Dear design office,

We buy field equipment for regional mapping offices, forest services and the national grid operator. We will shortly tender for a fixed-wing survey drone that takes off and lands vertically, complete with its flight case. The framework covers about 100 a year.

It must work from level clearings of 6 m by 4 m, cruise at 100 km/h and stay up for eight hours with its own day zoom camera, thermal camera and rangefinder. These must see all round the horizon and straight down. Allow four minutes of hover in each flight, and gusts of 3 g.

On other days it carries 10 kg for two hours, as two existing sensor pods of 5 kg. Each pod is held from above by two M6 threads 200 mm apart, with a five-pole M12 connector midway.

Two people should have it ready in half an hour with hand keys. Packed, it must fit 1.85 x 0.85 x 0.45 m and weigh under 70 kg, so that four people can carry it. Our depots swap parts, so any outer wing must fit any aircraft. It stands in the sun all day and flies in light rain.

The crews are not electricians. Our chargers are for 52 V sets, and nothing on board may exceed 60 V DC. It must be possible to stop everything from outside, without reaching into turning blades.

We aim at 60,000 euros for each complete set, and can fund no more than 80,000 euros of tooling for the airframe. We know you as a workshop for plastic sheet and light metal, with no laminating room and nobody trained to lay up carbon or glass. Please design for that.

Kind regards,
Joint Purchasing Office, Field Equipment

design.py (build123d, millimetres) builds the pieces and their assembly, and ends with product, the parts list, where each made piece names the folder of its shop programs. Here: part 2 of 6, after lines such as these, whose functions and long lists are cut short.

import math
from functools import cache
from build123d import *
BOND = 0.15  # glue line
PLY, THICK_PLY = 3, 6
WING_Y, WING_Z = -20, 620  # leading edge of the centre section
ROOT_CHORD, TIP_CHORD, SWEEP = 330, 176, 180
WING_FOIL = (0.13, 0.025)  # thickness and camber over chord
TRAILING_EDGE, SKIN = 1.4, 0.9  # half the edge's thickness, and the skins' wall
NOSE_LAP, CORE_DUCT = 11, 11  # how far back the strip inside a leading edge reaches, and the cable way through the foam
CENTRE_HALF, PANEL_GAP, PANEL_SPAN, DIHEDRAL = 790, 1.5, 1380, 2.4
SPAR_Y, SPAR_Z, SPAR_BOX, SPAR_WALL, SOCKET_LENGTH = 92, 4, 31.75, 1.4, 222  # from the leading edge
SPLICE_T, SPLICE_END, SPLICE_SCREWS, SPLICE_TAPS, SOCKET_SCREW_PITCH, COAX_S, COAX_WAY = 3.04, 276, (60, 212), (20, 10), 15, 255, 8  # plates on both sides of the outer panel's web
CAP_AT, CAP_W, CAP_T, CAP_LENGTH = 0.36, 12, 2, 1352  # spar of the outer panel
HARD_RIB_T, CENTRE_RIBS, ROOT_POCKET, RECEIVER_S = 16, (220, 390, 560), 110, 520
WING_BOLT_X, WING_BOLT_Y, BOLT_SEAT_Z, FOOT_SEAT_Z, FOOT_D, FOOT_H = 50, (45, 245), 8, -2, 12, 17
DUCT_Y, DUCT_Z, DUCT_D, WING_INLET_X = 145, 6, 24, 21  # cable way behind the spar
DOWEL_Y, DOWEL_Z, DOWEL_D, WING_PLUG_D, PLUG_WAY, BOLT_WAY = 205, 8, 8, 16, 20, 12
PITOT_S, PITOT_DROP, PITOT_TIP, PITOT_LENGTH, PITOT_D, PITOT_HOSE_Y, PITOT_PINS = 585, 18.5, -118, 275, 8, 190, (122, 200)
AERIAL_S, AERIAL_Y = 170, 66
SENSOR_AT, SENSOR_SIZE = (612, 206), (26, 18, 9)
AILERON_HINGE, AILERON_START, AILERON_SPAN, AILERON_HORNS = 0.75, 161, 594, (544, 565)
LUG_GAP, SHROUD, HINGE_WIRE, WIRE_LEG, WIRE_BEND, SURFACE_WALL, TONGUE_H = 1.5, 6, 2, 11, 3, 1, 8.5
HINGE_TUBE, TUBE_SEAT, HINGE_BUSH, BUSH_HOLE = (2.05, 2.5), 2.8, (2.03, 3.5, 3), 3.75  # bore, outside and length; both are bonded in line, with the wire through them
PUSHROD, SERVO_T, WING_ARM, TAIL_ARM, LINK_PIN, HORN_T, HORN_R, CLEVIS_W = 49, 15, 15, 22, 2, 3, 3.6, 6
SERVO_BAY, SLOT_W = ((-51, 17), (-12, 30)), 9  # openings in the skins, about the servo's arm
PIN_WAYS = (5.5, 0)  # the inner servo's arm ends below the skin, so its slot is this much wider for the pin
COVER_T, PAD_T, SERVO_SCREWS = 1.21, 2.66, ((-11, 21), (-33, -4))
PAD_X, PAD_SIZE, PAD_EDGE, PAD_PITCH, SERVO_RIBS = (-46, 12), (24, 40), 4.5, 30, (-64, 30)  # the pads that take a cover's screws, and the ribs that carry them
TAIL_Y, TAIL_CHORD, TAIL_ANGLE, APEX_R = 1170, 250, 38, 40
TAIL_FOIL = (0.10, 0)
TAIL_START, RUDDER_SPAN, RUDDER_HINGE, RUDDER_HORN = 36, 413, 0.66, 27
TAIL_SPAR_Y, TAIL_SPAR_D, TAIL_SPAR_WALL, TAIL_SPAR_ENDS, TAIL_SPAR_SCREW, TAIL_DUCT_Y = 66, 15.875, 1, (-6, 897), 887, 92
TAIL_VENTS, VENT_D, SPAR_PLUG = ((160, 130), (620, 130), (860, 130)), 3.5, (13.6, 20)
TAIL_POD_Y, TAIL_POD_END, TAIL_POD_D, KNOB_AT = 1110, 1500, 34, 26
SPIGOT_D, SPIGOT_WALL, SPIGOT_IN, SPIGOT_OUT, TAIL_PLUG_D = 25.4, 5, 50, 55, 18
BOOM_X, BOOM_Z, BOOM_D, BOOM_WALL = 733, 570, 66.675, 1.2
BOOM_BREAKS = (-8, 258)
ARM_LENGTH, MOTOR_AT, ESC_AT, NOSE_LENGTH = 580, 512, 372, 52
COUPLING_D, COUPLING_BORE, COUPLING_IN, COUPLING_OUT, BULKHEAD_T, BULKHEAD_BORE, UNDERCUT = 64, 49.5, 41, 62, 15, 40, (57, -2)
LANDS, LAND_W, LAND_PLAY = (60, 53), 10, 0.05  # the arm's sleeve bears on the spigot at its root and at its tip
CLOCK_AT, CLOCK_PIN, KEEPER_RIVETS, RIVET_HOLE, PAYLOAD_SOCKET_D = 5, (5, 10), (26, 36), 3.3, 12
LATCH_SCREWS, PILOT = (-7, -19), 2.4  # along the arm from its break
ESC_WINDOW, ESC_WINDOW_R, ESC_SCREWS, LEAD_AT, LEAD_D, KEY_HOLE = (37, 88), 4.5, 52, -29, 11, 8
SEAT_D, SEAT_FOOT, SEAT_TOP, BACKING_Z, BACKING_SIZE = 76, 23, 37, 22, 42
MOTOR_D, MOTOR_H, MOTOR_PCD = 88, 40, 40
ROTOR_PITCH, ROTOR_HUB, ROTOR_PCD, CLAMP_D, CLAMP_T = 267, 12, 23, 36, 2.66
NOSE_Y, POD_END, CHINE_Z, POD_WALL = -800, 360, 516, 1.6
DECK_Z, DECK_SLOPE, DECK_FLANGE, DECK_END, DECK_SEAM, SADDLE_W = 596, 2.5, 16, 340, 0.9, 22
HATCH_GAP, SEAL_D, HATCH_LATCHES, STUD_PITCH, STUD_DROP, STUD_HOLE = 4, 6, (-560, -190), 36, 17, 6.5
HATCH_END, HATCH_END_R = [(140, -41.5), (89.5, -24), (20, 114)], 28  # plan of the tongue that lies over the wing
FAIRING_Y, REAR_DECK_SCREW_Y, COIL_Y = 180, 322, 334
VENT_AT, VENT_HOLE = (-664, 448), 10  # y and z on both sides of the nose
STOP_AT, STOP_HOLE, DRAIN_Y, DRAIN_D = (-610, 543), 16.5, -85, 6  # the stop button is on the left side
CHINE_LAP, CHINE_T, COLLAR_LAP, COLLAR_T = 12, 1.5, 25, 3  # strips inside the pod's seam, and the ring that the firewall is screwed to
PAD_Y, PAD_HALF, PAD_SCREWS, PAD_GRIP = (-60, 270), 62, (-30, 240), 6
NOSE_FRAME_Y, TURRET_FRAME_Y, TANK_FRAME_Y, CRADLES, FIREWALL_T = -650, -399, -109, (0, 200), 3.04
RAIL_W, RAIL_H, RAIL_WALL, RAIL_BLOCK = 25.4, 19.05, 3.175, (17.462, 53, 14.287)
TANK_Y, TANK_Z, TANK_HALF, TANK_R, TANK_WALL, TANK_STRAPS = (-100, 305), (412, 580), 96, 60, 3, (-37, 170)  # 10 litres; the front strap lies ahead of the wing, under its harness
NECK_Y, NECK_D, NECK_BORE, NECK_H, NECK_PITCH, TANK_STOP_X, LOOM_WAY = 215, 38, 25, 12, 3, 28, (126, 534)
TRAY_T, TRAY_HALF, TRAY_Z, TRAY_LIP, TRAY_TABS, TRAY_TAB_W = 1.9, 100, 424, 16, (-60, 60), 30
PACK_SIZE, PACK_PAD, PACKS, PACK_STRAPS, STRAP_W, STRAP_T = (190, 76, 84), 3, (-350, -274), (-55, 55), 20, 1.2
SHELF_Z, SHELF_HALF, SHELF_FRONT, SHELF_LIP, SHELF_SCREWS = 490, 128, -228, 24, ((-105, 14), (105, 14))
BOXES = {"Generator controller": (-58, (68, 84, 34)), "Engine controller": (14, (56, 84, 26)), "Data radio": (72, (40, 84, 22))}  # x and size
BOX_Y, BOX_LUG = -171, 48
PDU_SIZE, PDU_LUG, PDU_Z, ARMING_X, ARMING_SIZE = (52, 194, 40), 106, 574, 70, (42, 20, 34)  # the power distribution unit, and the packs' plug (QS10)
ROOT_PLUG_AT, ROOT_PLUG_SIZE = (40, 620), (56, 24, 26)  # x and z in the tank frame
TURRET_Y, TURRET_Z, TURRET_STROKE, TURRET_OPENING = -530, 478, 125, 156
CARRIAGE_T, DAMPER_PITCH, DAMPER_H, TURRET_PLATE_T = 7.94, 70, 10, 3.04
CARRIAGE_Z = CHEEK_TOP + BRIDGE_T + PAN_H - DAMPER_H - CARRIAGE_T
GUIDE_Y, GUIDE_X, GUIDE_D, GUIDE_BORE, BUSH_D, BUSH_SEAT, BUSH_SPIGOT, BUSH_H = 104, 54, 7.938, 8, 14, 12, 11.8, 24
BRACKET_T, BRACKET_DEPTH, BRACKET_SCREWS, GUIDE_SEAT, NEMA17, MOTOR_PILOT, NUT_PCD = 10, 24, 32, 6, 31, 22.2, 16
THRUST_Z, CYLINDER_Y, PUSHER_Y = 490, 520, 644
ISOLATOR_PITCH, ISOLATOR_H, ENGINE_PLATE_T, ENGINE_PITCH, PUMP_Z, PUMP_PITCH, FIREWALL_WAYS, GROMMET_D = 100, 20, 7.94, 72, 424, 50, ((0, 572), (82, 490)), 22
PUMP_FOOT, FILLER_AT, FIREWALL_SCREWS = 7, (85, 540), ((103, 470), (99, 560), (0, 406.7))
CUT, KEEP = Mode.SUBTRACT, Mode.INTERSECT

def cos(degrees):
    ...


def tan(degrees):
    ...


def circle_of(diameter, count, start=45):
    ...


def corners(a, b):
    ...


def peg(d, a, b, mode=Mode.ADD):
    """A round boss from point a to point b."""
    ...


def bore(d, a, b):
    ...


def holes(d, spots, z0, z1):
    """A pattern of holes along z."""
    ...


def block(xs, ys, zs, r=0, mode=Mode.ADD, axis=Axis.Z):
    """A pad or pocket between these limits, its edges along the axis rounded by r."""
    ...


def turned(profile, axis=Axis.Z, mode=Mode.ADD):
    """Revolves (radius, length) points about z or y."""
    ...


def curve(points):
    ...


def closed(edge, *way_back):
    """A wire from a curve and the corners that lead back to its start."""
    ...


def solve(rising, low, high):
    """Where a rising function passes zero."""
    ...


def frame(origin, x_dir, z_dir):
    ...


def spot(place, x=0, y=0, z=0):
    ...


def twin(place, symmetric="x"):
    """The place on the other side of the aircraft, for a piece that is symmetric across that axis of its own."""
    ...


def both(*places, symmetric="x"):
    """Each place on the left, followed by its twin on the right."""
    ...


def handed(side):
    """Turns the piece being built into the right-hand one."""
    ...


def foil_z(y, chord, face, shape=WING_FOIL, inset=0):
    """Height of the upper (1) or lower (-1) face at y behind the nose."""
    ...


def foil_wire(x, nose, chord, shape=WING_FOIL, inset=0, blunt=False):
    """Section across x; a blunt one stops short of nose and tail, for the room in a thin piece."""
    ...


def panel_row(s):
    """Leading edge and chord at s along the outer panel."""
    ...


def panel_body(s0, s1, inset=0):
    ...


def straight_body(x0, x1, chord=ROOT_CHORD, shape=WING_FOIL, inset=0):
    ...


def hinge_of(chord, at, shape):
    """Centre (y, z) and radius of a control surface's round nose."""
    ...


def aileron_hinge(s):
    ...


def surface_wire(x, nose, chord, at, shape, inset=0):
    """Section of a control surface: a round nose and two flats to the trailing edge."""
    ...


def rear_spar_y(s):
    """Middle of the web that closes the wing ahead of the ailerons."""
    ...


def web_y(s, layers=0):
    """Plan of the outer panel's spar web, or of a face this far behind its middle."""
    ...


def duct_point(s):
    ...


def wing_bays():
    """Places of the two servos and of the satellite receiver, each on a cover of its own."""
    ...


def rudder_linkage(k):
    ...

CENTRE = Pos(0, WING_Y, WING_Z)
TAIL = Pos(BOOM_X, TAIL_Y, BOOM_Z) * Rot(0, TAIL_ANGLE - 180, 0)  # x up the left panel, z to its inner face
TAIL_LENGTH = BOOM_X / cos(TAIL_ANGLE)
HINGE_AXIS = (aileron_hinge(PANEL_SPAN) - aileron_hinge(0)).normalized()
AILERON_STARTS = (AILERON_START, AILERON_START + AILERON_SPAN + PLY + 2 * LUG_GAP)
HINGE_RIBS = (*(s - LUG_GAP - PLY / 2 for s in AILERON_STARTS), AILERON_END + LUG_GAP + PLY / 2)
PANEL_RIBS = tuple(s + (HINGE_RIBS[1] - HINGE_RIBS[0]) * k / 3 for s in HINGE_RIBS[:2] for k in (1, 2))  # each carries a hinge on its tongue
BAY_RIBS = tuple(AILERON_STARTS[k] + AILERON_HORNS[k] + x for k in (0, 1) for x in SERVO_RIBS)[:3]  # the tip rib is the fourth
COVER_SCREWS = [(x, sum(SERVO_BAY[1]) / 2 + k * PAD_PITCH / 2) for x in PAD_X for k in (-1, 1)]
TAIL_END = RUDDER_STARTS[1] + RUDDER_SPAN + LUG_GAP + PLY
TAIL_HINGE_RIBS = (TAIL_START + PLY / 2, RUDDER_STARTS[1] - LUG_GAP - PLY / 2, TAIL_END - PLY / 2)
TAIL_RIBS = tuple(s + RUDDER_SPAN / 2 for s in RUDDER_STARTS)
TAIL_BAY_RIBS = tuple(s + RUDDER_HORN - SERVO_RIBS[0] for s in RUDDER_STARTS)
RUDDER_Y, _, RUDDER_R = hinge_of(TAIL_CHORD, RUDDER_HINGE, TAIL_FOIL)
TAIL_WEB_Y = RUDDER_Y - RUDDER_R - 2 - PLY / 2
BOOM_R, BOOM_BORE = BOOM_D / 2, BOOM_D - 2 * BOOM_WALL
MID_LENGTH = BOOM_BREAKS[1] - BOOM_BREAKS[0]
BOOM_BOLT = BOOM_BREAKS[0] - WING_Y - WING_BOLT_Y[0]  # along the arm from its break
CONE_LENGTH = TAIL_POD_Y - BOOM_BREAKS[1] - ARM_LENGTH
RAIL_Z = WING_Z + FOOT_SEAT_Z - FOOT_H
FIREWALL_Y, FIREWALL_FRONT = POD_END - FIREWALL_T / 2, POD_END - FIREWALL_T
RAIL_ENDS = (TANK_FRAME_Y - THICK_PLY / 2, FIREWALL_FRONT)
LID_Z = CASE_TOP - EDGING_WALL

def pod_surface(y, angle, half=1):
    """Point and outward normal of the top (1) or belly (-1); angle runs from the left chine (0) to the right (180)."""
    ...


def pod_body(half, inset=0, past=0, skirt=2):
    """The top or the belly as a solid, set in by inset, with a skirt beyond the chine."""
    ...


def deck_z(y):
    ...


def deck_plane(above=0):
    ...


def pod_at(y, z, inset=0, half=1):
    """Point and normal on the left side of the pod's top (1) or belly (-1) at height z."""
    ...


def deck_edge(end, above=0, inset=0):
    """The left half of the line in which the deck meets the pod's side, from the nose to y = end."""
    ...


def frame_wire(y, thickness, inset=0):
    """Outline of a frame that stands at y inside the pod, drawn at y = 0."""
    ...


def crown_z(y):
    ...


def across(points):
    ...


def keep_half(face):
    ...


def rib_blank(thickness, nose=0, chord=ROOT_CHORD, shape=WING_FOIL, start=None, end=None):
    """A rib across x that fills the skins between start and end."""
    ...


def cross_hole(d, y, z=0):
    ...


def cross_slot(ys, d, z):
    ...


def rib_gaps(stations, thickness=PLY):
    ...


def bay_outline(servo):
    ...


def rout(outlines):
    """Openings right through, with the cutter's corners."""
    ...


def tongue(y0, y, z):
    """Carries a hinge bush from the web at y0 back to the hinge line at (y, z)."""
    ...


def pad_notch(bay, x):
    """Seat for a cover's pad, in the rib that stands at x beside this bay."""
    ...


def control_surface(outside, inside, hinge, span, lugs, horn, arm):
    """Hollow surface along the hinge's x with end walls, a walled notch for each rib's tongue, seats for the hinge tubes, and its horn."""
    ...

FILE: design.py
def make_aileron(k, side):
    start = AILERON_STARTS[k]
    home = Pos(-aileron_hinge(start))

    def body(inset, wall):
        return Solid.make_loft([home * surface_wire(s, *panel_row(s), AILERON_HINGE, WING_FOIL, inset) for s in (start + wall, start + AILERON_SPAN - wall)], ruled=True)
    with BuildPart() as aileron:
        control_surface(body(0, 0), body(SURFACE_WALL, 5), frame((0, 0, 0), HINGE_AXIS, HINGE_AXIS.cross(Vector(0, 1, 0))), AILERON_SPAN,
                        [(s - start) / HINGE_AXIS.X for s in PANEL_RIBS[2 * k:2 * k + 2]], AILERON_HORNS[k] / HINGE_AXIS.X, WING_ARM)
        handed(side)
    return aileron.part


WIRE_S = 0.55  # where its leg lies in the root rib
AILERON_WIRE = round((PANEL_SPAN + BOND - WIRE_S) / HINGE_AXIS.X - 0.3, 1)
RUDDER_WIRE = TAIL_END - TAIL_START + 10
AILERON_TUBE, RUDDER_TUBE = (between - PLY - 2 * LUG_GAP - 0.5 for between in (PANEL_RIBS[0] - HINGE_RIBS[0], TAIL_RIBS[0] - TAIL_HINGE_RIBS[0]))
WIRE_GUIDE = HINGE_RIBS[0] + PLY / 2 - WIRE_S - WIRE_BEND - 0.5


def make_aileron_wire():
    """Lies between the winglet and the centre wing's end rib; with the panel off, its leg draws it out of guide, tubes and bushes."""
    with BuildPart() as wire:
        with BuildLine() as path:
            FilletPolyline((0, WIRE_LEG), (0, 0), (AILERON_WIRE, 0), radius=WIRE_BEND)
        with BuildSketch(Plane.XZ.offset(-WIRE_LEG)):
            Circle(HINGE_WIRE / 2)
        sweep(path=path.line)
    return wire.part


def make_tail_wire():
    """Lies between blind holes in tail pod and apex, and comes out when the apex is off."""
    with BuildPart() as wire:
        peg(HINGE_WIRE, (0, 0, 0), (0, 0, RUDDER_WIRE))
    return wire.part


def bay_pocket(bay, slot):
    """Room in the foam for a cover, its pads and what it carries; slot: how far the servo's arm and rod reach."""
    add(bay * Solid.make_box(SERVO_RIBS[1] - SERVO_RIBS[0] + 6, 63, 30 + SERVO_T / 2 + 1, Plane((SERVO_RIBS[0] - 3, -32, -30))), mode=CUT)
    if slot:
        add(bay * Solid.make_box(SLOT_W + PIN_WAYS[0] + 2, slot + 14, 60, Plane((-SLOT_W / 2 - 1, -14, -30))), mode=CUT)


def make_panel_core(side):
    """Foam ahead of the spar, and behind it as far as the outer servo's bay; the pocket at the root holds the slack of the plug's lead."""
    root, tip, clear = THICK_PLY + BOND, HINGE_RIBS[2] - PLY / 2 - BOND, CAP_W / 2 + 1.5
    nose, socket = [(s, panel_row(s)[0] + NOSE_LAP + 0.7) for s in (root, tip)], SPAR_Y - SPAR_BOX / 2 - BOND
    with BuildSketch(Plane.XY.offset(-50)) as plan:
        Polygon(*nose, *((s, web_y(s, -clear)) for s in (tip, SPLICE_END)), (SPLICE_END, socket), (root, socket), align=None)
        Polygon(*((s, web_y(s, clear)) for s in (ROOT_POCKET, BAY_RIBS[2])), *((s, rear_spar_y(s) - PLY / 2 - 0.3) for s in (BAY_RIBS[2], HINGE_RIBS[0])),
                *((s, panel_row(s)[0] + 0.92 * panel_row(s)[1]) for s in (HINGE_RIBS[0], ROOT_POCKET)), align=None)
    with BuildPart() as core:
        add(panel_body(0, PANEL_SPAN, SKIN + BOND))
        extrude(plan.sketch, 100, mode=KEEP)
        for s in (*HINGE_RIBS[:2], *PANEL_RIBS, *BAY_RIBS):
            block((s - PLY / 2 - BOND, s + PLY / 2 + BOND), (web_y(s), 400), (-50, 50), mode=CUT)
        bore(CORE_DUCT + 1, duct_point(0), duct_point(BAY_RIBS[2]))
        bore(TUBE_SEAT, aileron_hinge(0), aileron_hinge(HINGE_RIBS[0]))
        for bay, slot in zip(wing_bays()[::2], (PUSHROD, 0)):
            bay_pocket(bay, slot)
        block((PITOT_S - 8, BAY_RIBS[0]), (PITOT_HOSE_Y - 6, SENSOR_AT[1] + 12), (-50, 9), mode=CUT)
        block((COAX_S - 12, COAX_S + 8), (web_y(COAX_S), duct_point(COAX_S)[1]), (1, 14), mode=CUT)  # the aerial's lead
        block((AERIAL_S - 6, SPLICE_END), (AERIAL_Y - 6, SPAR_Y), (-50, 11), mode=CUT)
        handed(side)
    return core.part


def make_blister(k):
    """Covers the pushrod's slot in the top skin; drawn about the horn's hinge point."""
    s = AILERON_STARTS[k] + AILERON_HORNS[k]
    y, z, _ = hinge_of(panel_row(s)[1], AILERON_HINGE, WING_FOIL)

    def hump(wall):
        rows = [(-PUSHROD - 30, 3, 9), (-PUSHROD - 18, 6.5, 16), (-PUSHROD - 2, 8, 19), (-28, 8, 20), (-SHROUD, 8, 20)]
        arch = [(-1, 0), (-1, 0.4), (-0.9, 0.75), (-0.55, 0.95), (0, 1), (0.55, 0.95), (0.9, 0.75), (1, 0.4), (1, 0)]
        return Solid.make_loft([closed(curve([(a * (half + PIN_WAYS[k] / 2 - wall), at, 2 - wall + b * (top - 1 + 2 * (1 - k))) for a, b in arch])) for at, half, top in rows])
    with BuildPart() as blister:
        add(hump(0))
        add(hump(1.3).split(Plane.XZ.offset(PUSHROD + 22), Keep.BOTTOM), mode=CUT)
        split(bisect_by=Plane.XZ.offset(SHROUD + 1))
        add(Pos(0, -y, -z) * straight_body(-20, 20, panel_row(s)[1], inset=-0.2), mode=CUT)
    return blister.part


def make_servo_cover(slotted=False):
    """Flush plate that carries a servo or a satellite receiver; in the tail the arm comes out through it."""
    (x0, x1), (y0, y1) = SERVO_BAY
    with BuildPart() as cover:
        with BuildSketch():
            with Locations(((x0 + x1) / 2, (y0 + y1) / 2)):
                RectangleRounded(x1 - x0 - 1, y1 - y0 - 1, 2.5)
            with Locations(*COVER_SCREWS, *SERVO_SCREWS):
                Circle(1.45, mode=CUT)
            if slotted:
                RectangleRounded(5, 18, 1, mode=CUT)
        extrude(amount=COVER_T / 2, both=True)
    return cover.part


def make_cover_pad():
    """Bonded on the skin and into the notch of a rib, and tapped M2.5 for the cover."""
    with BuildPart() as pad:
        with BuildSketch():
            with Locations((PAD_SIZE[0] / 2 - PAD_EDGE, 0)):
                RectangleRounded(*PAD_SIZE, 2)
                with Locations((2, 0)):
                    RectangleRounded(10, 24, 3, mode=CUT)
            with GridLocations(1, PAD_PITCH, 1, 2):
                Circle(1.25, mode=CUT)
        extrude(amount=PAD_T / 2, both=True)
    return pad.part


def make_pitot_mount():
    """Streamlined foot under the wing, drawn about the probe's axis; the hose turns up inside it."""
    nose, chord = panel_row(PITOT_S)
    end = PITOT_TIP + PITOT_LENGTH
    with BuildPart() as mount:
        with BuildSketch(Plane.XY.offset(-7)):
            with Locations((0, end + 2)):
                SlotOverall(96, 15, rotation=90)
        extrude(amount=20)
        fillet(mount.edges().group_by(Axis.Z)[0], 5)
        add(Pos(0, nose, PITOT_DROP) * straight_body(-20, 20, chord, inset=-0.5), mode=CUT)
        for y in PITOT_PINS:
            peg(6, (0, y, 0), (0, y, PITOT_DROP + foil_z(y - nose, chord, -1) + SKIN))
        bore(PITOT_D + 0.2, (0, 0, 0), (0, end, 0))
        block((-3.5, 3.5), (end - 1, PITOT_HOSE_Y + 5), (-3.5, 20), mode=CUT)
    return mount.part


# ---------------------------------------------------------------- tail

def tail_body(x0, x1, inset=0):
    return straight_body(x0, x1, TAIL_CHORD, TAIL_FOIL, inset)


def tail_bays():
    return [bay_outline(rudder_linkage(k)["servo"]) for k in (0, 1)]


def make_tail_skin(face, side=1):
    """The outer skin (-1) serves both panels; the inner one (1) has the servo bays."""
    with BuildPart() as skin:
        add(tail_body(TAIL_START, TAIL_END))
        add(tail_body(TAIL_START - 1, TAIL_END + 1, SKIN), mode=CUT)
        keep_half(face)
        split(bisect_by=Plane.XZ.offset(SHROUD - RUDDER_Y))
        if face > 0:
            rout(tail_bays())
            holes(VENT_D, TAIL_VENTS, 0, 20)
        handed(side)
    return skin.part


def make_tail_rib(kind):
    """A "hinge" rib stands at a ruddervator's end and a "tongue" rib at its middle; a "bay" rib carries a servo cover's pad, as the hinge ribs do."""
    end = TAIL_WEB_Y - PLY / 2 - BOND
    with BuildPart() as rib:
        rib_blank(PLY, 0, TAIL_CHORD, TAIL_FOIL, start=NOSE_LAP + 0.5, end=RUDDER_Y + 7 if kind == "hinge" else end)
        cross_hole(TAIL_SPAR_D + 0.2, TAIL_SPAR_Y)
        cross_hole(CORE_DUCT, TAIL_DUCT_Y)
        cross_slot((22, 48), 10, 0)
        if kind == "hinge":
            cross_hole(BUSH_HOLE, RUDDER_Y)
        if kind == "tongue":
            tongue(end, RUDDER_Y, 0)
        else:
            pad_notch(rudder_linkage(0)["servo"], 0)
    return rib.part


def make_tail_core(side):
    with BuildPart() as core:
        add(tail_body(TAIL_START, TAIL_END, SKIN + BOND))
        block((0, TAIL_END), (NOSE_LAP + 0.5, TAIL_WEB_Y - PLY / 2 - BOND), (-50, 50), mode=KEEP)
        rib_gaps((*TAIL_HINGE_RIBS, *TAIL_RIBS, *TAIL_BAY_RIBS))
        bore(TAIL_SPAR_D + 0.2, (0, TAIL_SPAR_Y, 0), (TAIL_END, TAIL_SPAR_Y, 0))
        bore(CORE_DUCT + 1, (0, TAIL_DUCT_Y, 0), (TAIL_BAY_RIBS[1], TAIL_DUCT_Y, 0))
        for k in (0, 1):
            bay_pocket(rudder_linkage(k)["servo"], 0)
        handed(side)
    return core.part


def make_tail_web():
    with BuildPart() as web:
        with BuildSketch(Plane.XZ):
            Rectangle(RUDDER_SPAN + 2 * (LUG_GAP - BOND), 2 * (foil_z(TAIL_WEB_Y + PLY / 2, TAIL_CHORD, 1, TAIL_FOIL) - SKIN - BOND))
            Rectangle(PLY + 0.3, TONGUE_H + 0.3, mode=CUT)  # a rib's tongue passes
        extrude(amount=PLY / 2, both=True)
    return web.part


def make_tail_spar():
    with BuildPart() as spar:
        with BuildSketch(Plane.YZ.offset(TAIL_SPAR_ENDS[0])):
            Circle(TAIL_SPAR_D / 2)
            Circle(TAIL_SPAR_D / 2 - TAIL_SPAR_WALL, mode=CUT)
        extrude(amount=TAIL_SPAR_ENDS[1] - TAIL_SPAR_ENDS[0])
        holes(4.5, [(TAIL_SPAR_SCREW, 0)], 0, TAIL_SPAR_D)
    return spar.part


def make_spar_plug():
    """Bonded into the tail spar's end, and tapped across for the apex screw."""
    d, length = SPAR_PLUG
    with BuildPart() as plug:
        Cylinder(d / 2, length)
        chamfer(plug.edges().filter_by(GeomType.CIRCLE), 0.5)
        bore(4, (-d, 0, 0), (d, 0, 0))  # M4
    return plug.part


def make_ruddervator(side):
    def body(inset, wall):
        return Solid.extrude(Face(surface_wire(wall, -RUDDER_Y, TAIL_CHORD, RUDDER_HINGE, TAIL_FOIL, inset)), (RUDDER_SPAN - 2 * wall, 0, 0))
    with BuildPart() as surface:
        control_surface(body(0, 0), body(SURFACE_WALL, 5), Pos(), RUDDER_SPAN, [RUDDER_SPAN / 2], RUDDER_HORN, TAIL_ARM)
        handed(side)
    return surface.part


APEX = Pos(0, TAIL_Y, BOOM_Z + BOOM_X * tan(TAIL_ANGLE))
APEX_SCREW_Z = TAIL_SPAR_D / 2 + 2.5


def make_tail_apex():
    """Elbow that docks the two panels, with a socket for each spar."""
    left = APEX.inverse() * TAIL
    bend = TAIL_LENGTH - APEX_R * tan(TAIL_ANGLE)

    def elbow(inset, start):
        leg = left * tail_body(start, bend, inset)
        knee = Solid.revolve(Face(left * foil_wire(bend, 0, TAIL_CHORD, TAIL_FOIL, inset)), 2 * TAIL_ANGLE, Axis((0, 0, -APEX_R / cos(TAIL_ANGLE)), (0, -1, 0)))
        return [leg, knee, leg.mirror(Plane.YZ)]
    with BuildPart() as room:
        add(elbow(1.2, TAIL_END + 3))
        for ys in ((TAIL_SPAR_Y - 12, TAIL_SPAR_Y + 12), (RUDDER_Y - 5, RUDDER_Y + 5), (0.9 * TAIL_CHORD, 2 * TAIL_CHORD)):
            block((-80, 80), ys, (-80, 20), mode=CUT)
    with BuildPart() as apex:
        add(elbow(0, TAIL_END + BOND))
        add(room.part, mode=CUT)
        for place, k in ((left, 1), (twin(left), -1)):
            for d, y, depth in ((TAIL_SPAR_D + 0.3, TAIL_SPAR_Y, TAIL_SPAR_ENDS[1] + 0.5), (TUBE_SEAT, RUDDER_Y, TAIL_END + 5.3), *((7, y, TAIL_END + 5) for y in (32, 120, 190))):
                bore(d, spot(place, k * TAIL_END, y), spot(place, k * depth, y))
            screw = place * Pos(k * TAIL_SPAR_SCREW, TAIL_SPAR_Y, 0)
            bore(4.5, spot(screw), spot(screw, z=20))
            bore(8.5, spot(screw, z=APEX_SCREW_Z), spot(screw, z=20))
    return apex.part


def make_tail_pod(side):
    """Slides onto the boom's spigot, and carries the panel on a stub; y runs aft from its front face."""
    r, length = TAIL_POD_D / 2, TAIL_POD_END - TAIL_POD_Y
    panel = Pos(BOOM_X, TAIL_POD_Y, BOOM_Z).inverse() * TAIL
    spar_y = TAIL_Y - TAIL_POD_Y + TAIL_SPAR_Y
    with BuildPart() as pod:
        with BuildSketch():
            with BuildLine():
                Polyline((0, length), (0, 0.3), (r, 0.3), (r, length / 2))
                Spline((r, length / 2), (0.85 * r, 0.78 * length), (0.42 * r, length - 10), tangents=((0, 1), (-0.16, 1)))
                TangentArc((0.42 * r, length - 10), (0, length), tangent=(-0.16, 1))
            make_face()
        revolve(axis=Axis.Y)
        add(panel * tail_body(3, TAIL_START - BOND))
        with BuildPart(mode=CUT):
            add(panel * tail_body(r + 1, TAIL_START - 3, 1.2))
            block((-60, 60), (spar_y + 14, spar_y + 88), (-60, 60), mode=KEEP)
        bore(SPIGOT_D + 0.4, (0, 0, 0), (0, spar_y - 14, 0))  # behind the spigot lie the plug and the slack of its lead
        turned([(0, spar_y + 14), (r - 2, spar_y + 14), (r - 2, length / 2), (0.85 * r - 2, 0.78 * length), (0, 0.78 * length)], Axis.Y, CUT)
        bore(8, spot(panel, -11, -10), spot(panel, -11, TAIL_SPAR_Y + 20))  # the cable passes under the spar
        bore(TAIL_SPAR_D + 0.3, spot(panel, TAIL_SPAR_ENDS[0] - 0.3, TAIL_SPAR_Y), spot(panel, TAIL_START, TAIL_SPAR_Y))
        bore(11, spot(panel, 0, TAIL_DUCT_Y), spot(panel, TAIL_START, TAIL_DUCT_Y))
        bore(TUBE_SEAT, spot(panel, TAIL_START - 5.3, RUDDER_Y), spot(panel, TAIL_START, RUDDER_Y))
        bore(5.5, (0, KNOB_AT, 0), (0, KNOB_AT, 2 * r))
        bore(11, (0, KNOB_AT, r - 1), (0, KNOB_AT, 2 * r))
        handed(side)
    return pod.part


# ---------------------------------------------------------------- booms

def boom_tube(y0, y1):
    with BuildSketch(Plane.XZ.offset(-y1)) as ring:
        Circle(BOOM_R)
        Circle(BOOM_BORE / 2, mode=CUT)
    extrude(ring.sketch, y1 - y0)


MID_HOLES = [(side * (MID_LENGTH / 2 + BOOM_BOLT), FOOT_D + 1) for side in (1, -1)] + [(0, DUCT_D)]
PAYLOAD_HOLES = [(y, 6.6) for y, _ in MID_HOLES[:2]] + [(0, PAYLOAD_SOCKET_D + 0.2)]
MID_LATCH_HOLES = [side * (MID_LENGTH / 2 + y) for y in LATCH_SCREWS for side in (1, -1)]


def make_mid_tube():
    """The length of boom that stays bolted under the wing. Below, it opens to the two hard points and the socket of a payload."""
    with BuildPart() as tube:
        boom_tube(-MID_LENGTH / 2, MID_LENGTH / 2)
        for y, d in MID_HOLES:
            holes(d, [(0, y)], 0, BOOM_D)
        for y, d in PAYLOAD_HOLES:
            holes(d, [(0, y)], -BOOM_D, 0)
        for y in MID_LATCH_HOLES:
            bore(3.2, (-BOOM_D, y, 0), (BOOM_D, y, 0))
    return tube.part


def make_boom_saddle():
    middle = sum(BOOM_BREAKS) / 2
    with BuildPart() as saddle:
        with BuildSketch(Plane.XY.offset(BOOM_R - 7)):
            SlotOverall(MID_LENGTH - 16, 36, rotation=90)
            with Locations(*((0, side * 52) for side in (1, -1))):
                SlotOverall(70, 28, rotation=90, mode=CUT)
        extrude(amount=WING_Z - BOOM_Z - BOOM_R + 7)
        bore(BOOM_D + 2 * BOND, (0, -MID_LENGTH, 0), (0, MID_LENGTH, 0))
        peg(DUCT_D - 0.6, (0, 0, BOOM_R - 5), (0, 0, BOOM_R + 1))  # keeps the cables off the tube's edge
        add(Pos(0, WING_Y - middle, WING_Z - BOOM_Z) * straight_body(-30, 30, inset=-0.55), mode=CUT)
        for y, d in MID_HOLES:
            holes(d + 0.5 if y else d - 4, [(0, y)], 0, BOOM_D)
    return saddle.part


def make_coupling():
    """Bonded into the mid tube. The arm's sleeve slides over its two lands; the wing's bolt goes into the bulkhead from above, a payload's from below."""
    r, inner, step = COUPLING_D / 2, COUPLING_BORE / 2, BULKHEAD_T - COUPLING_IN
    root, tip = ((d - LAND_PLAY) / 2 for d in LANDS)
    with BuildPart() as coupling:
        turned([(BULKHEAD_BORE / 2, -COUPLING_IN), (r - 0.5, -COUPLING_IN), (r, 0.5 - COUPLING_IN), (r, 0), (root, 0), (root, LAND_W - 1.5), (root - 0.6, LAND_W), (tip, LAND_W),
                (tip, COUPLING_OUT - 1.5), (tip - 0.6, COUPLING_OUT), (inner, COUPLING_OUT), (inner, UNDERCUT[1]), (UNDERCUT[0] / 2, UNDERCUT[1]), (UNDERCUT[0] / 2, step), (BULKHEAD_BORE / 2, step)], Axis.Y)
        block((-r, r), (-COUPLING_IN, BOOM_BOLT + FOOT_D / 2 + 0.5), (RAIL_Z - BOOM_Z, r), mode=CUT)
        holes(6, [(0, BOOM_BOLT)], -r, r)  # M6
        holes(CLOCK_PIN[0] - 0.02, [(0, CLOCK_AT)], -r, 0)
        for y in LATCH_SCREWS:
            bore(PILOT, (-r - 1, y, 0), (r + 1, y, 0))
    return coupling.part


def make_arm_sleeve():
    """Bonded and riveted into the arm's tube; its slot takes the coupling's pin."""
    r, (root, tip), far = COUPLING_D / 2, (d / 2 for d in LANDS), COUPLING_OUT - LAND_W
    with BuildPart() as sleeve:
        turned([(root + 0.5, 0), (r, 0), (r, COUPLING_OUT - 0.5), (r - 0.5, COUPLING_OUT), (tip, COUPLING_OUT), (tip, far + 1), (tip + 1, far), (root, far), (root, 0.5)], Axis.Y)
        with BuildSketch():
            SlotOverall(2 * CLOCK_AT + CLOCK_PIN[0] + 2, CLOCK_PIN[0] + LAND_PLAY, rotation=90)
        extrude(amount=-r, mode=CUT)
        for y in KEEPER_RIVETS:
            bore(RIVET_HOLE, (-r - 1, y, 0), (r + 1, y, 0))
    return sleeve.part


MOTOR_HOLES = circle_of(MOTOR_PCD, 4)


def make_arm_tube():
    """One tube serves all four arms; y runs out from the break."""
    with BuildPart() as tube:
        boom_tube(0.3, ARM_LENGTH)
        with BuildSketch():
            with Locations((0, ESC_AT)):
                RectangleRounded(*ESC_WINDOW, ESC_WINDOW_R)
            with Locations((0, MOTOR_AT + LEAD_AT)):
                Circle(LEAD_D / 2)
        extrude(amount=BOOM_D, mode=CUT)
        with Locations(*((0, ESC_AT + side * ESC_SCREWS, BOOM_R) for side in (1, -1))):
            CounterSinkHole(2.5, 3.3, BOOM_WALL + 1, 90)  # rivet nut M3
        holes(5.5, [(x, MOTOR_AT + y) for x, y in MOTOR_HOLES], 0, BOOM_D)
        holes(KEY_HOLE, [(x, MOTOR_AT + y) for x, y in MOTOR_HOLES], -BOOM_D, 0)
        for y in KEEPER_RIVETS:
            bore(RIVET_HOLE, (-BOOM_D, y, 0), (BOOM_D, y, 0))
    return tube.part


def make_motor_seat():
    """Saddle between tube and motor, drawn about the tube's axis."""
    with BuildPart() as seat:
        with BuildSketch(Plane.XY.offset(SEAT_FOOT)):
            Circle(SEAT_D / 2)
            with Locations(*MOTOR_HOLES):
                Circle(2.25, mode=CUT)
            with Locations((0, LEAD_AT)):
                Circle(LEAD_D / 2, mode=CUT)
        extrude(amount=SEAT_TOP - SEAT_FOOT)
        bore(BOOM_D + 0.2, (0, -SEAT_D, 0), (0, SEAT_D, 0))
    return seat.part


def make_seat_backing():
    """Extruded shoe inside the tube, under the heads of the motor's screws."""
    with BuildPart() as backing:
        with BuildSketch(Plane.XZ):
            Circle(BOOM_BORE / 2 - 0.05)
            with Locations((0, BACKING_Z)):
                Rectangle(BACKING_SIZE, BOOM_R, align=(Align.CENTER, Align.MIN), mode=KEEP)
        extrude(amount=BACKING_SIZE / 2, both=True)
        holes(4.5, MOTOR_HOLES, 0, BOOM_D)
    return backing.part


def make_boom_nose():
    plug = BOOM_BORE / 2 - BOND
    with BuildPart() as nose:
        with BuildSketch():
            Ellipse(BOOM_R, NOSE_LENGTH)
            Ellipse(BOOM_R - 1.5, NOSE_LENGTH - 1.5, mode=CUT)
            Rectangle(BOOM_D, BOOM_D, align=Align.MIN, mode=KEEP)
            Polygon((plug - 1.5, -14), (plug - 0.5, -14), (plug, -13), (plug, 0), (BOOM_R - 1, 0), (BOOM_R - 1, 3), (plug - 1.5, 3), align=None)
        revolve(axis=Axis.Y)
    return nose.part


def make_boom_cone():
    """Tapers the rear arm down to the tail, and holds the spigot."""
    plug, end, socket = BOOM_BORE / 2 - BOND, TAIL_POD_D / 2, SPIGOT_D / 2 + BOND
    waist, shelf = 0.57 * BOOM_R + 0.43 * end, CONE_LENGTH - SPIGOT_IN
    with BuildPart() as cone:
        with BuildSketch():
            with BuildLine():
                Spline((BOOM_R, 0), (waist, CONE_LENGTH / 2), (end, CONE_LENGTH), tangents=((-0.01, 1), (-0.03, 1)))
                Polyline((end, CONE_LENGTH), (socket, CONE_LENGTH), (socket, shelf), (socket - 2, shelf), (socket - 2, shelf - 3), (end + 1, shelf - 12), (waist - 2, CONE_LENGTH / 2),
                         (plug - 2, 25), (plug - 2, -30), (plug - 0.5, -30), (plug, -29), (plug, 0), (BOOM_R, 0))
            make_face()
        revolve(axis=Axis.Y)
    return cone.part


def make_tail_spigot():
    with BuildPart() as spigot:
        with BuildSketch(Plane.XZ.offset(-SPIGOT_OUT)):
            Circle(SPIGOT_D / 2)
            Circle(SPIGOT_D / 2 - SPIGOT_WALL, mode=CUT)
        extrude(amount=SPIGOT_IN + SPIGOT_OUT)
        holes(5, [(0, KNOB_AT)], 0, SPIGOT_D)  # M5
    return spigot.part


def make_rotor_clamp():
    with BuildPart() as clamp:
        with BuildSketch():
            Circle(CLAMP_D / 2)
            Circle(4, mode=CUT)
            with PolarLocations(ROTOR_PCD / 2, 4, 45):
                Circle(1.7, mode=CUT)
        extrude(amount=CLAMP_T)
    return clamp.part


# ---------------------------------------------------------------- pod

HATCH = deck_plane(HATCH_GAP).location


def latch_ends(y):
    """Point and normal of the lower and of the upper stud of the left hatch latch at y."""
    low = pod_at(y, deck_z(y) - STUD_DROP)
    return low, pod_at(y, solve(lambda z: (pod_at(y, z)[0] - low[0]).length - STUD_PITCH, low[0].Z, low[0].Z + STUD_PITCH))


def latch_frame(y):
    """z out of the shell, y up across the seam."""
    (low, a), (high, b) = latch_ends(y)
    along = (high - low).cross(a + b)
    return frame((low + high) / 2, along, along.cross(high - low))


def latch_studs(end):
    """Places of the studs in the pod (-1) or in the hatch (1)."""
    return both(*(Plane(point, z_dir=normal).location for point, normal in (latch_ends(y)[end > 0] for y in HATCH_LATCHES)))


def deck_opening():
    left = deck_edge(DECK_END, inset=DECK_FLANGE)
    plan = Face(closed(curve([(p.X, p.Y, 0) for p in across(left[:0:-1]) + left[:-1]] + [(left[-1].X, left[-1].Y, 0)])))
    return plan.fillet_2d(10, plan.vertices())


PAD_SEATS = [Plane(point, z_dir=normal).location for point, normal in (pod_surface(y, 90, -1) for y in PAD_SCREWS)]  # on the keel, z outward
DRAIN, VENT, STOP_BUTTON = (Plane(point, z_dir=normal).location for point, normal in (pod_surface(DRAIN_Y, 90, -1), pod_at(*VENT_AT, half=-1), pod_at(*STOP_AT)))
BELLY_HOLES = [*((seat, 4.5) for seat in PAD_SEATS), (DRAIN, DRAIN_D), *((vent, VENT_HOLE) for vent in both(VENT))]


def make_belly():
    with BuildPart() as belly:
        add(pod_body(-1))
        add(pod_body(-1, POD_WALL, 3, 4), mode=CUT)
        split(bisect_by=Plane.XY.offset(CHINE_Z - BOND / 2), keep=Keep.BOTTOM)
        holes(TURRET_OPENING, [(0, TURRET_Y)], 0, CHINE_Z)
        for place, d in BELLY_HOLES:
            bore(d, spot(place, z=-5), spot(place, z=1))
    return belly.part


def make_pod_top():
    """The sides above the chine, turned in at the top to a flange for hatch and wing."""
    with BuildPart() as room:
        add(pod_body(1, POD_WALL, 3, 4))
        split(bisect_by=deck_plane(-POD_WALL), keep=Keep.BOTTOM)
    with BuildPart() as top:
        add(pod_body(1))
        split(bisect_by=deck_plane(), keep=Keep.BOTTOM)
        add(room.part, mode=CUT)
        split(bisect_by=Plane.XY.offset(CHINE_Z + BOND / 2))
        extrude(Pos(0, 0, CHINE_Z) * deck_opening(), 200, dir=(0, 0, 1), mode=CUT)
        for stud in latch_studs(-1):
            bore(STUD_HOLE, spot(stud, z=-6), spot(stud, z=3))
        bore(STOP_HOLE, spot(STOP_BUTTON, z=-6), spot(STOP_BUTTON, z=3))
    return top.part


CHINE_STRIPS = [(NOSE_Y + 45, NOSE_FRAME_Y - PLY), (NOSE_FRAME_Y + PLY, TURRET_FRAME_Y - THICK_PLY), (TURRET_FRAME_Y + THICK_PLY, TANK_FRAME_Y - THICK_PLY), (TANK_FRAME_Y + THICK_PLY, FIREWALL_FRONT - COLLAR_LAP - 1)]


def chine_section(y, lap=CHINE_LAP):
    """Three points across the inside of the seam at y; z = 0 is the seam, and the narrower of belly and top counts, so that a strip serves both sides."""
    def wall(rise):
        return min(point.X - (POD_WALL + BOND) / normal.X for point, normal in (pod_at(y, CHINE_Z + half * rise, half=half) for half in (1, -1)))
    crest, fall = wall(0.01), (wall(0.01) - wall(CHINE_LAP)) / CHINE_LAP
    return [Vector(crest - fall * abs(z), y, z) for z in (-lap, 0, lap)]


def chine_depth(y):
    """A strip's thickness, measured along x."""
    return Vector(CHINE_T / pod_at(y, CHINE_Z + 1)[1].X, 0, 0)


def make_chine_strip(k):
    """Lies inside the seam between two frames, and laps belly and top."""
    def section(y):
        outside = chine_section(y)
        return Wire.make_polygon([*outside, *(point - chine_depth(y) for point in outside[::-1])])
    y0, y1 = CHINE_STRIPS[k]
    with BuildPart() as strip:
        add(Solid.make_loft([section(y0 + (y1 - y0) * n / 8) for n in range(9)]))
    return strip.part


def hatch_trim():
    """Plan of the cut round the hatch's rear end, in its own frame, from the left side to the right."""
    with BuildLine() as trim:
        FilletPolyline(*HATCH_END, *((-x, y) for x, y in HATCH_END[::-1]), radius=HATCH_END_R)
    return trim.wire()


def make_hatch():
    trim, (x, y) = hatch_trim(), HATCH_END[0]
    with BuildPart() as hatch:
        add((HATCH.inverse() * pod_body(1)).split(Plane.XY), clean=False)
        add((HATCH.inverse() * pod_body(1, POD_WALL, 3, 4)).split(Plane.XY.offset(-1)), clean=False, mode=CUT)
        scrap = Face(Wire([*trim.edges(), *Wire.make_polygon([(-x, y), (-x, 500), (x, 500), (x, y)], close=False).edges()]))
        extrude(Pos(0, 0, -5) * scrap, 200, dir=(0, 0, 1), clean=False, mode=CUT)
        for stud in latch_studs(1):
            add(HATCH.inverse() * stud * Solid.make_cylinder(STUD_HOLE / 2, 9, Plane.XY.offset(-6)), clean=False, mode=CUT)
    return hatch.part


def sponge_cord(left):
    """Round cord through these points on the left side, over the middle and down the right side."""
    path = Edge.make_spline(left + across(left[-2::-1]))
    with BuildPart() as cord:
        add(Solid.sweep(Face(Wire.make_circle(SEAL_D / 2, Plane(path @ 0, z_dir=path % 0))), Wire([path])))
    return cord.part


def make_hatch_seal():
    rim = [point - (0, 0, SEAL_D / 4) for point in deck_edge(HATCH_END[0][1] + 5, SEAL_D / 2 - 0.1, 0.3)]
    return sponge_cord(rim[:1:-1] + rim[:1])


def make_hatch_end_seal():
    trim = hatch_trim()

    def beside(plan, heading):
        """Just outside and under the hatch's cut edge."""
        def inside(angle):
            point, normal = pod_surface(plan.Y - 2, angle)
            return Vector(spot(HATCH.inverse() * Pos(point - normal * POD_WALL)))
        return Vector(spot(HATCH, plan.X + 0.8 * heading.Y, plan.Y - 0.8 * heading.X, inside(solve(lambda angle: plan.X - inside(angle).X, 0, 90)).Z - 2.8))
    return sponge_cord([beside(trim @ (k / 40), trim % (k / 40)) for k in (2.7, 3.1, 3.5, *range(4, 21))])


def wing_room(gap):
    return CENTRE * straight_body(-200, 200, inset=-gap)


def make_wing_saddle(side):
    """Carries the pod's side up to the wing's lower face."""
    with BuildPart() as foot:
        add(pod_body(1, POD_WALL, 3, 4))
        split(bisect_by=deck_plane(BOND))
    with BuildPart() as saddle:
        add(pod_body(1))
        split(bisect_by=deck_plane(DECK_SEAM))
        add(foot.part)
        block((20, 200), (WING_Y + 3, WING_Y + ROOT_CHORD + 0.5), (CHINE_Z, WING_Z), mode=KEEP)
        add(Pos(-SADDLE_W, 0, 0) * pod_body(1), mode=CUT)
        add(wing_room(0.7), mode=CUT)
        handed(side)
    return saddle.part


COIL_Z = round(crown_z(COIL_Y - 22)) + 1
COIL_SCREWS = [(-30, COIL_Y), (30, COIL_Y)]

def deck_shell():
    """The hump behind the wing's crest, of which the fairing is the front and the rear deck the back."""
    middle = WING_Y + ROOT_CHORD + 20

    def plan(wall):
        with BuildSketch(Plane.XY.offset(CHINE_Z)) as sketch:
            with Locations((0, middle)):
                Ellipse(125 - wall, middle - FAIRING_Y - wall)
            with Locations((0, POD_END - wall)):
                Rectangle(300, 300, align=(Align.CENTER, Align.MAX), mode=KEEP)
        return sketch.sketch
    with BuildPart() as room:
        add(pod_body(1, POD_WALL, 3, 4))
        extrude(plan(POD_WALL), 200, mode=KEEP)
    add(pod_body(1))
    split(bisect_by=deck_plane(DECK_SEAM))
    extrude(plan(0.2), 200, mode=KEEP)
    add(room.part, mode=CUT)


def hump_z(x, y):
    return pod_surface(y, solve(lambda angle: x - pod_surface(y, angle)[0].X, 0, 90))[0].Z


BOLT_WELLS = both(Pos(WING_BOLT_X, WING_Y + WING_BOLT_Y[1], round(hump_z(WING_BOLT_X, WING_Y + WING_BOLT_Y[1]))))


def make_wing_fairing():
    """Bonded on the wing, and lifts off with it; two plugged wells lead to the rear wing bolts."""
    with BuildPart() as fairing:
        deck_shell()
        for well in BOLT_WELLS:
            peg(BOLT_WAY + 7, spot(well, z=-12), spot(well))
        add(wing_room(BOND), mode=CUT)
        block((-200, 200), (0, WING_Y + ROOT_CHORD - 0.5), (WING_Z + 1, 800), mode=KEEP)
        for well in BOLT_WELLS:
            bore(BOLT_WAY + 4, spot(well), spot(well, z=10))
            bore(BOLT_WAY + 2, spot(well, z=-12), spot(well, z=-SKIN - 0.2))
            bore(BOLT_WAY, spot(well, z=-12), spot(well))
    return fairing.part


def make_rear_deck():
    """Stays on the pod behind the wing, with a pad for the ignition unit."""
    with BuildPart() as deck:
        deck_shell()
        split(bisect_by=Plane.XZ.offset(-WING_Y - ROOT_CHORD - 1), keep=Keep.BOTTOM)
        block((-36, 36), (COIL_Y - 22, COIL_Y + 22), (COIL_Z - 8, COIL_Z), 6)
        for x in (WING_BOLT_X, -WING_BOLT_X):
            peg(13, (x, REAR_DECK_SCREW_Y, RAIL_Z), (x, REAR_DECK_SCREW_Y, hump_z(WING_BOLT_X + 7, REAR_DECK_SCREW_Y) + 3))
            bore(9, (x, REAR_DECK_SCREW_Y, RAIL_Z + 4), (x, REAR_DECK_SCREW_Y, 700))
            bore(4.5, (x, REAR_DECK_SCREW_Y, RAIL_Z), (x, REAR_DECK_SCREW_Y, 700))
        holes(PILOT, COIL_SCREWS, COIL_Z - 9, COIL_Z)
    return deck.part


def make_belly_pad():
    """The ribbed pad that the aircraft lands and rests on."""
    middle, length = sum(PAD_Y) / 2, PAD_Y[1] - PAD_Y[0]
    with BuildPart() as pad:
        with BuildSketch(Plane.XY.offset(LID_Z)):
            with Locations((0, middle)):
                RectangleRounded(2 * PAD_HALF, length, 50)
        extrude(amount=40)
        fillet(pad.edges().group_by(Axis.Z)[0], 6)
        with BuildSketch(Plane.XY.offset(LID_Z + 2.5)):
            with Locations((0, middle)), GridLocations(56, 74, 2, 4):
                Rectangle(52, 70)
            with Locations((0, middle)):
                RectangleRounded(2 * PAD_HALF - 12, length - 12, 44, mode=KEEP)
            with Locations(*((0, y) for y in PAD_SCREWS)):
                Circle(11, mode=CUT)
        extrude(amount=40, mode=CUT)
        add(pod_body(-1, -0.1, 0, 2), mode=CUT)
        for seat in PAD_SEATS:
            bore(4.5, spot(seat, z=-1), spot(seat, z=30))
            bore(9, spot(seat, z=PAD_GRIP), spot(seat, z=30))
    return pad.part


def frame_blank(y, thickness, tongue=None):
    """A frame across y that fills the pod up to its flange; tongue: half width and top of what rises through the opening."""
    flange = deck_z(y - thickness / 2) - POD_WALL - 2 * BOND
    extrude(Face(frame_wire(y, thickness)), thickness / 2, dir=(0, 1, 0), both=True)
    block((-200, 200), (-9, 9), (flange, 800), mode=CUT)
    if tongue:
        block((-tongue[0], tongue[0]), (-thickness / 2, thickness / 2), (flange - 20, tongue[1]), 5, axis=Axis.Y)


def window(xs, zs, r=0):
    block(xs, (-9, 9), zs, r, CUT, Axis.Y)


def frame_holes(d, spots):
    add([Solid.make_cylinder(d / 2, 20, Plane((x, -10, z), z_dir=(0, 1, 0))) for x, z in spots], mode=CUT)


def tray_slots():
    for x in TRAY_TABS:
        window((x - TRAY_TAB_W / 2 - BOND, x + TRAY_TAB_W / 2 + BOND), (TRAY_Z - TRAY_T - BOND, TRAY_Z + 2.5))


def rail_slots():
    for x in (WING_BOLT_X, -WING_BOLT_X):
        window((x - RAIL_W / 2 - BOND, x + RAIL_W / 2 + BOND), (RAIL_Z - RAIL_H - BOND, RAIL_Z + BOND))


def make_nose_frame():
    with BuildPart() as ring:
        frame_blank(NOSE_FRAME_Y, PLY)
        window((-82, 82), (458, 548), 36)
    return ring.part


BRACKET_LEVELS = (CARRIAGE_Z - TURRET_STROKE - BRACKET_T / 2, CARRIAGE_Z + CARRIAGE_T + BUSH_H + BRACKET_T / 2)
BRACKET_HOLES = [(x, TURRET_Z + z) for z in BRACKET_LEVELS for x in (-BRACKET_SCREWS, BRACKET_SCREWS)]


def make_turret_frame():
    with BuildPart() as plate:
        frame_blank(TURRET_FRAME_Y, THICK_PLY, (70, BRACKET_HOLES[-1][1] + 12))
        tray_slots()
        frame_holes(4.5, BRACKET_HOLES)
        window((-22, 22), (455, 580), 15)
        for side in (1, -1):
            window((side * 48, side * 120), (462, 558), 22)
    return plate.part


SHELF_HOLES = [(x, SHELF_Z + z) for x, z in SHELF_SCREWS]
PDU_HOLES = [(side * PDU_LUG, PDU_Z) for side in (1, -1)]


def make_tank_frame():
    """Shuts the fuel bay off from the electrics: the engine's looms pass in a grommet, and the wing's in the root sockets."""
    (x, z), (w, _, h) = ROOT_PLUG_AT, ROOT_PLUG_SIZE
    with BuildPart() as plate:
        frame_blank(TANK_FRAME_Y, THICK_PLY, (x + w / 2 + 8, z + h / 2 + 7))
        tray_slots()
        rail_slots()
        frame_holes(4.5, SHELF_HOLES + PDU_HOLES)
        frame_holes(GROMMET_D, [LOOM_WAY])
        for side in (1, -1):
            window((side * x - w / 2 - BOND, side * x + w / 2 + BOND), (z - h / 2 - BOND, z + h / 2 + BOND), 1.5)
    return plate.part


def make_cradle(y):
    with BuildPart() as cradle:
        frame_blank(y, THICK_PLY)
        block((-200, 200), (-9, 9), (CHINE_Z - CHINE_LAP - 1, 800), mode=CUT)
        window((-TANK_HALF - 0.3, TANK_HALF + 0.3), (TANK_Z[0], 800), TANK_R)
        frame_holes(10, [(0, pod_surface(y, 90, -1)[0].Z + POD_WALL)])  # what leaks runs through to the drain
    return cradle.part


ISOLATORS = [(x, THRUST_Z + z) for x, z in corners(ISOLATOR_PITCH, ISOLATOR_PITCH)]
PUMP_HOLES = [(side * PUMP_PITCH / 2, PUMP_Z) for side in (1, -1)]


COLLAR_HOLES = sorted({(side * x, z) for x, z in FIREWALL_SCREWS for side in (1, -1)})
TANK_STOPS = [(side * TANK_STOP_X, sum(TANK_Z) / 2) for side in (1, -1)]
BLOCK_Z = RAIL_Z - RAIL_WALL - BOND - RAIL_BLOCK[2] / 2
RAIL_SCREWS = [(side * WING_BOLT_X, BLOCK_Z) for side in (1, -1)]


def make_firewall():
    """Screwed to the collar and to the ends of both rails; with it off, the tank slides out astern."""
    with BuildPart() as wall:
        frame_blank(FIREWALL_Y, FIREWALL_T)
        frame_holes(6.6, ISOLATORS)
        frame_holes(5.5, RAIL_SCREWS)
        frame_holes(4.5, PUMP_HOLES + COLLAR_HOLES + TANK_STOPS)
        frame_holes(10.3, [FILLER_AT])
        frame_holes(GROMMET_D, FIREWALL_WAYS)
    return wall.part


def make_firewall_collar():
    """Open ring that is bonded to belly and top over a wide lap, with a boss for each of the firewall's inserts (M4)."""
    front = FIREWALL_FRONT - COLLAR_LAP

    def plug(inset, past=0):
        return Solid.make_loft([Pos(0, y, 0) * frame_wire(y, 0, inset) for y in (front - past, FIREWALL_FRONT + past)], ruled=True)
    with BuildPart() as room:
        add(plug(COLLAR_T, 1))
        for x, z in COLLAR_HOLES:
            outward = Vector(x, 0, z - CHINE_Z).normalized() if x == 0 else Vector(math.copysign(1, x), 0, 0)
            add(Plane((x, FIREWALL_FRONT - 5, z), x_dir=outward, z_dir=(0, 1, 0)).location * Solid.make_box(25, 14, 16, Plane((-4.8, -7, -8))), mode=CUT)
    with BuildPart() as collar:
        add(plug(0))
        add(room.part, mode=CUT)
        block((-200, 200), (front - 1, POD_END), (deck_z(front) - POD_WALL - 2, 800), mode=CUT)
        for x, z in COLLAR_HOLES:
            bore(5, (x, FIREWALL_FRONT, z), (x, FIREWALL_FRONT - 11, z))
    return collar.part


def make_tank_stop():
    """Stands on the firewall, and keeps the tank against its pad on the tank frame."""
    length = FIREWALL_FRONT - TANK_Y[1]
    with BuildPart() as stop:
        turned([(2.5, 0), (8, 0), (8, 10), (6, 14), (6, length - 10), (10, length - 3), (10, length - 1), (9, length), (2.5, length)])  # insert M4
    return stop.part


def make_tank_pad():
    with BuildPart() as pad:
        block((-45, 45), (-35, 35), (0, TANK_Y[0] - TANK_FRAME_Y - THICK_PLY / 2), 8)
    return pad.part


RAIL_HOLES = [(WING_Y + y, 8.7) for y in WING_BOLT_Y] + [(REAR_DECK_SCREW_Y, 4.5)]  # two clinch nuts M6, and the deck's screw


def make_rail():
    """Channel from tank frame to firewall; the wing bolts down onto its back."""
    with BuildPart() as rail:
        with BuildSketch(Plane.XZ.offset(-RAIL_ENDS[1])):
            Rectangle(RAIL_W, RAIL_H, align=(Align.CENTER, Align.MAX))
            with Locations((0, -RAIL_WALL)):
                Rectangle(RAIL_W - 2 * RAIL_WALL, RAIL_H, align=(Align.CENTER, Align.MAX), mode=CUT)
        extrude(amount=RAIL_ENDS[1] - RAIL_ENDS[0])
        for y, d in RAIL_HOLES:
            holes(d, [(0, y)], -RAIL_WALL, 0)
    return rail.part


def make_rail_block():
    """Bonded into a rail's end and tied to it by the deck's screw; y = 0 bears on the firewall."""
    w, length, h = RAIL_BLOCK
    with BuildPart() as plug:
        block((-w / 2, w / 2), (-length, 0), (-h / 2, h / 2))
        holes(4, [(0, REAR_DECK_SCREW_Y - FIREWALL_FRONT)], -h, h)  # M4
        bore(5, (0, 0, 0), (0, -16, 0))  # M5
        bore(4.2, (0, 0, 0), (0, -20, 0))
    return plug.part


def tank_body(wall=0):
    box = Solid.make_box(2 * (TANK_HALF - wall), TANK_Y[1] - TANK_Y[0] - 2 * wall, TANK_Z[1] - TANK_Z[0] - 2 * wall, Plane((wall - TANK_HALF, TANK_Y[0] + wall, TANK_Z[0] + wall)))
    neck = Solid.make_cylinder(NECK_D / 2 - wall, NECK_H + 10 - wall, Plane((0, NECK_Y, TANK_Z[1] - 10)))
    return box.fillet(TANK_R - wall, box.edges()) + neck


def make_tank():
    """Its only opening is the threaded neck on top, above the fuel."""
    with BuildPart() as tank:
        add(tank_body())
        add(tank_body(TANK_WALL), mode=CUT)
        holes(NECK_BORE, [(0, NECK_Y)], TANK_Z[1], TANK_Z[1] + NECK_H)
    return tank.part


TRAY_Y = (TURRET_FRAME_Y + THICK_PLY / 2 + BOND, TANK_FRAME_Y - THICK_PLY / 2 - BOND)
PACK_Y = (PACKS[0] - PACK_SIZE[1] / 2, PACKS[1] + PACK_SIZE[1] / 2)
BOX_HOLES = [(x, BOX_Y + side * BOX_LUG) for side in (1, -1) for x, _ in BOXES.values()]


def tray_openings():
    """Strap slots and lightening holes of the battery tray."""
    with BuildSketch() as openings:
        with Locations(*((x, y) for x in PACK_STRAPS for y in (PACK_Y[0] - 0.8, PACK_Y[1] + 0.8))):
            Rectangle(STRAP_W + 0.5, 2)
        with Locations(*((0, y) for y in PACKS)):
            RectangleRounded(64, 52, 10)
    return openings.sketch


def make_battery_tray():
    """Folded channel between two frames, with tabs into both; its top face is z = 0."""
    with BuildPart() as tray:
        with BuildSketch(Plane.XZ.offset(-TRAY_Y[1])) as section:
            for grow, mode in ((TRAY_T, Mode.ADD), (0, CUT)):
                with Locations((0, -grow)):
                    RectangleRounded(2 * (TRAY_HALF + grow), 60, TRAY_T + grow, align=(Align.CENTER, Align.MIN), mode=mode)
            with Locations((0, TRAY_LIP)):
                Rectangle(300, 60, align=(Align.CENTER, Align.MAX), mode=KEEP)
        extrude(amount=TRAY_Y[1] - TRAY_Y[0])
        for x in TRAY_TABS:
            block((x - TRAY_TAB_W / 2, x + TRAY_TAB_W / 2), (TRAY_Y[0] - THICK_PLY, TRAY_Y[1] + THICK_PLY), (-TRAY_T, 0))
        extrude(tray_openings(), -TRAY_T, mode=CUT)
        holes(4.2, BOX_HOLES, -TRAY_T, 0)  # clinch nuts M3
    return tray.part


def make_battery_pad():
    with BuildPart() as pad:
        block((-PACK_SIZE[0] / 2, PACK_SIZE[0] / 2), PACK_Y, (0, PACK_PAD), 4)
    return pad.part
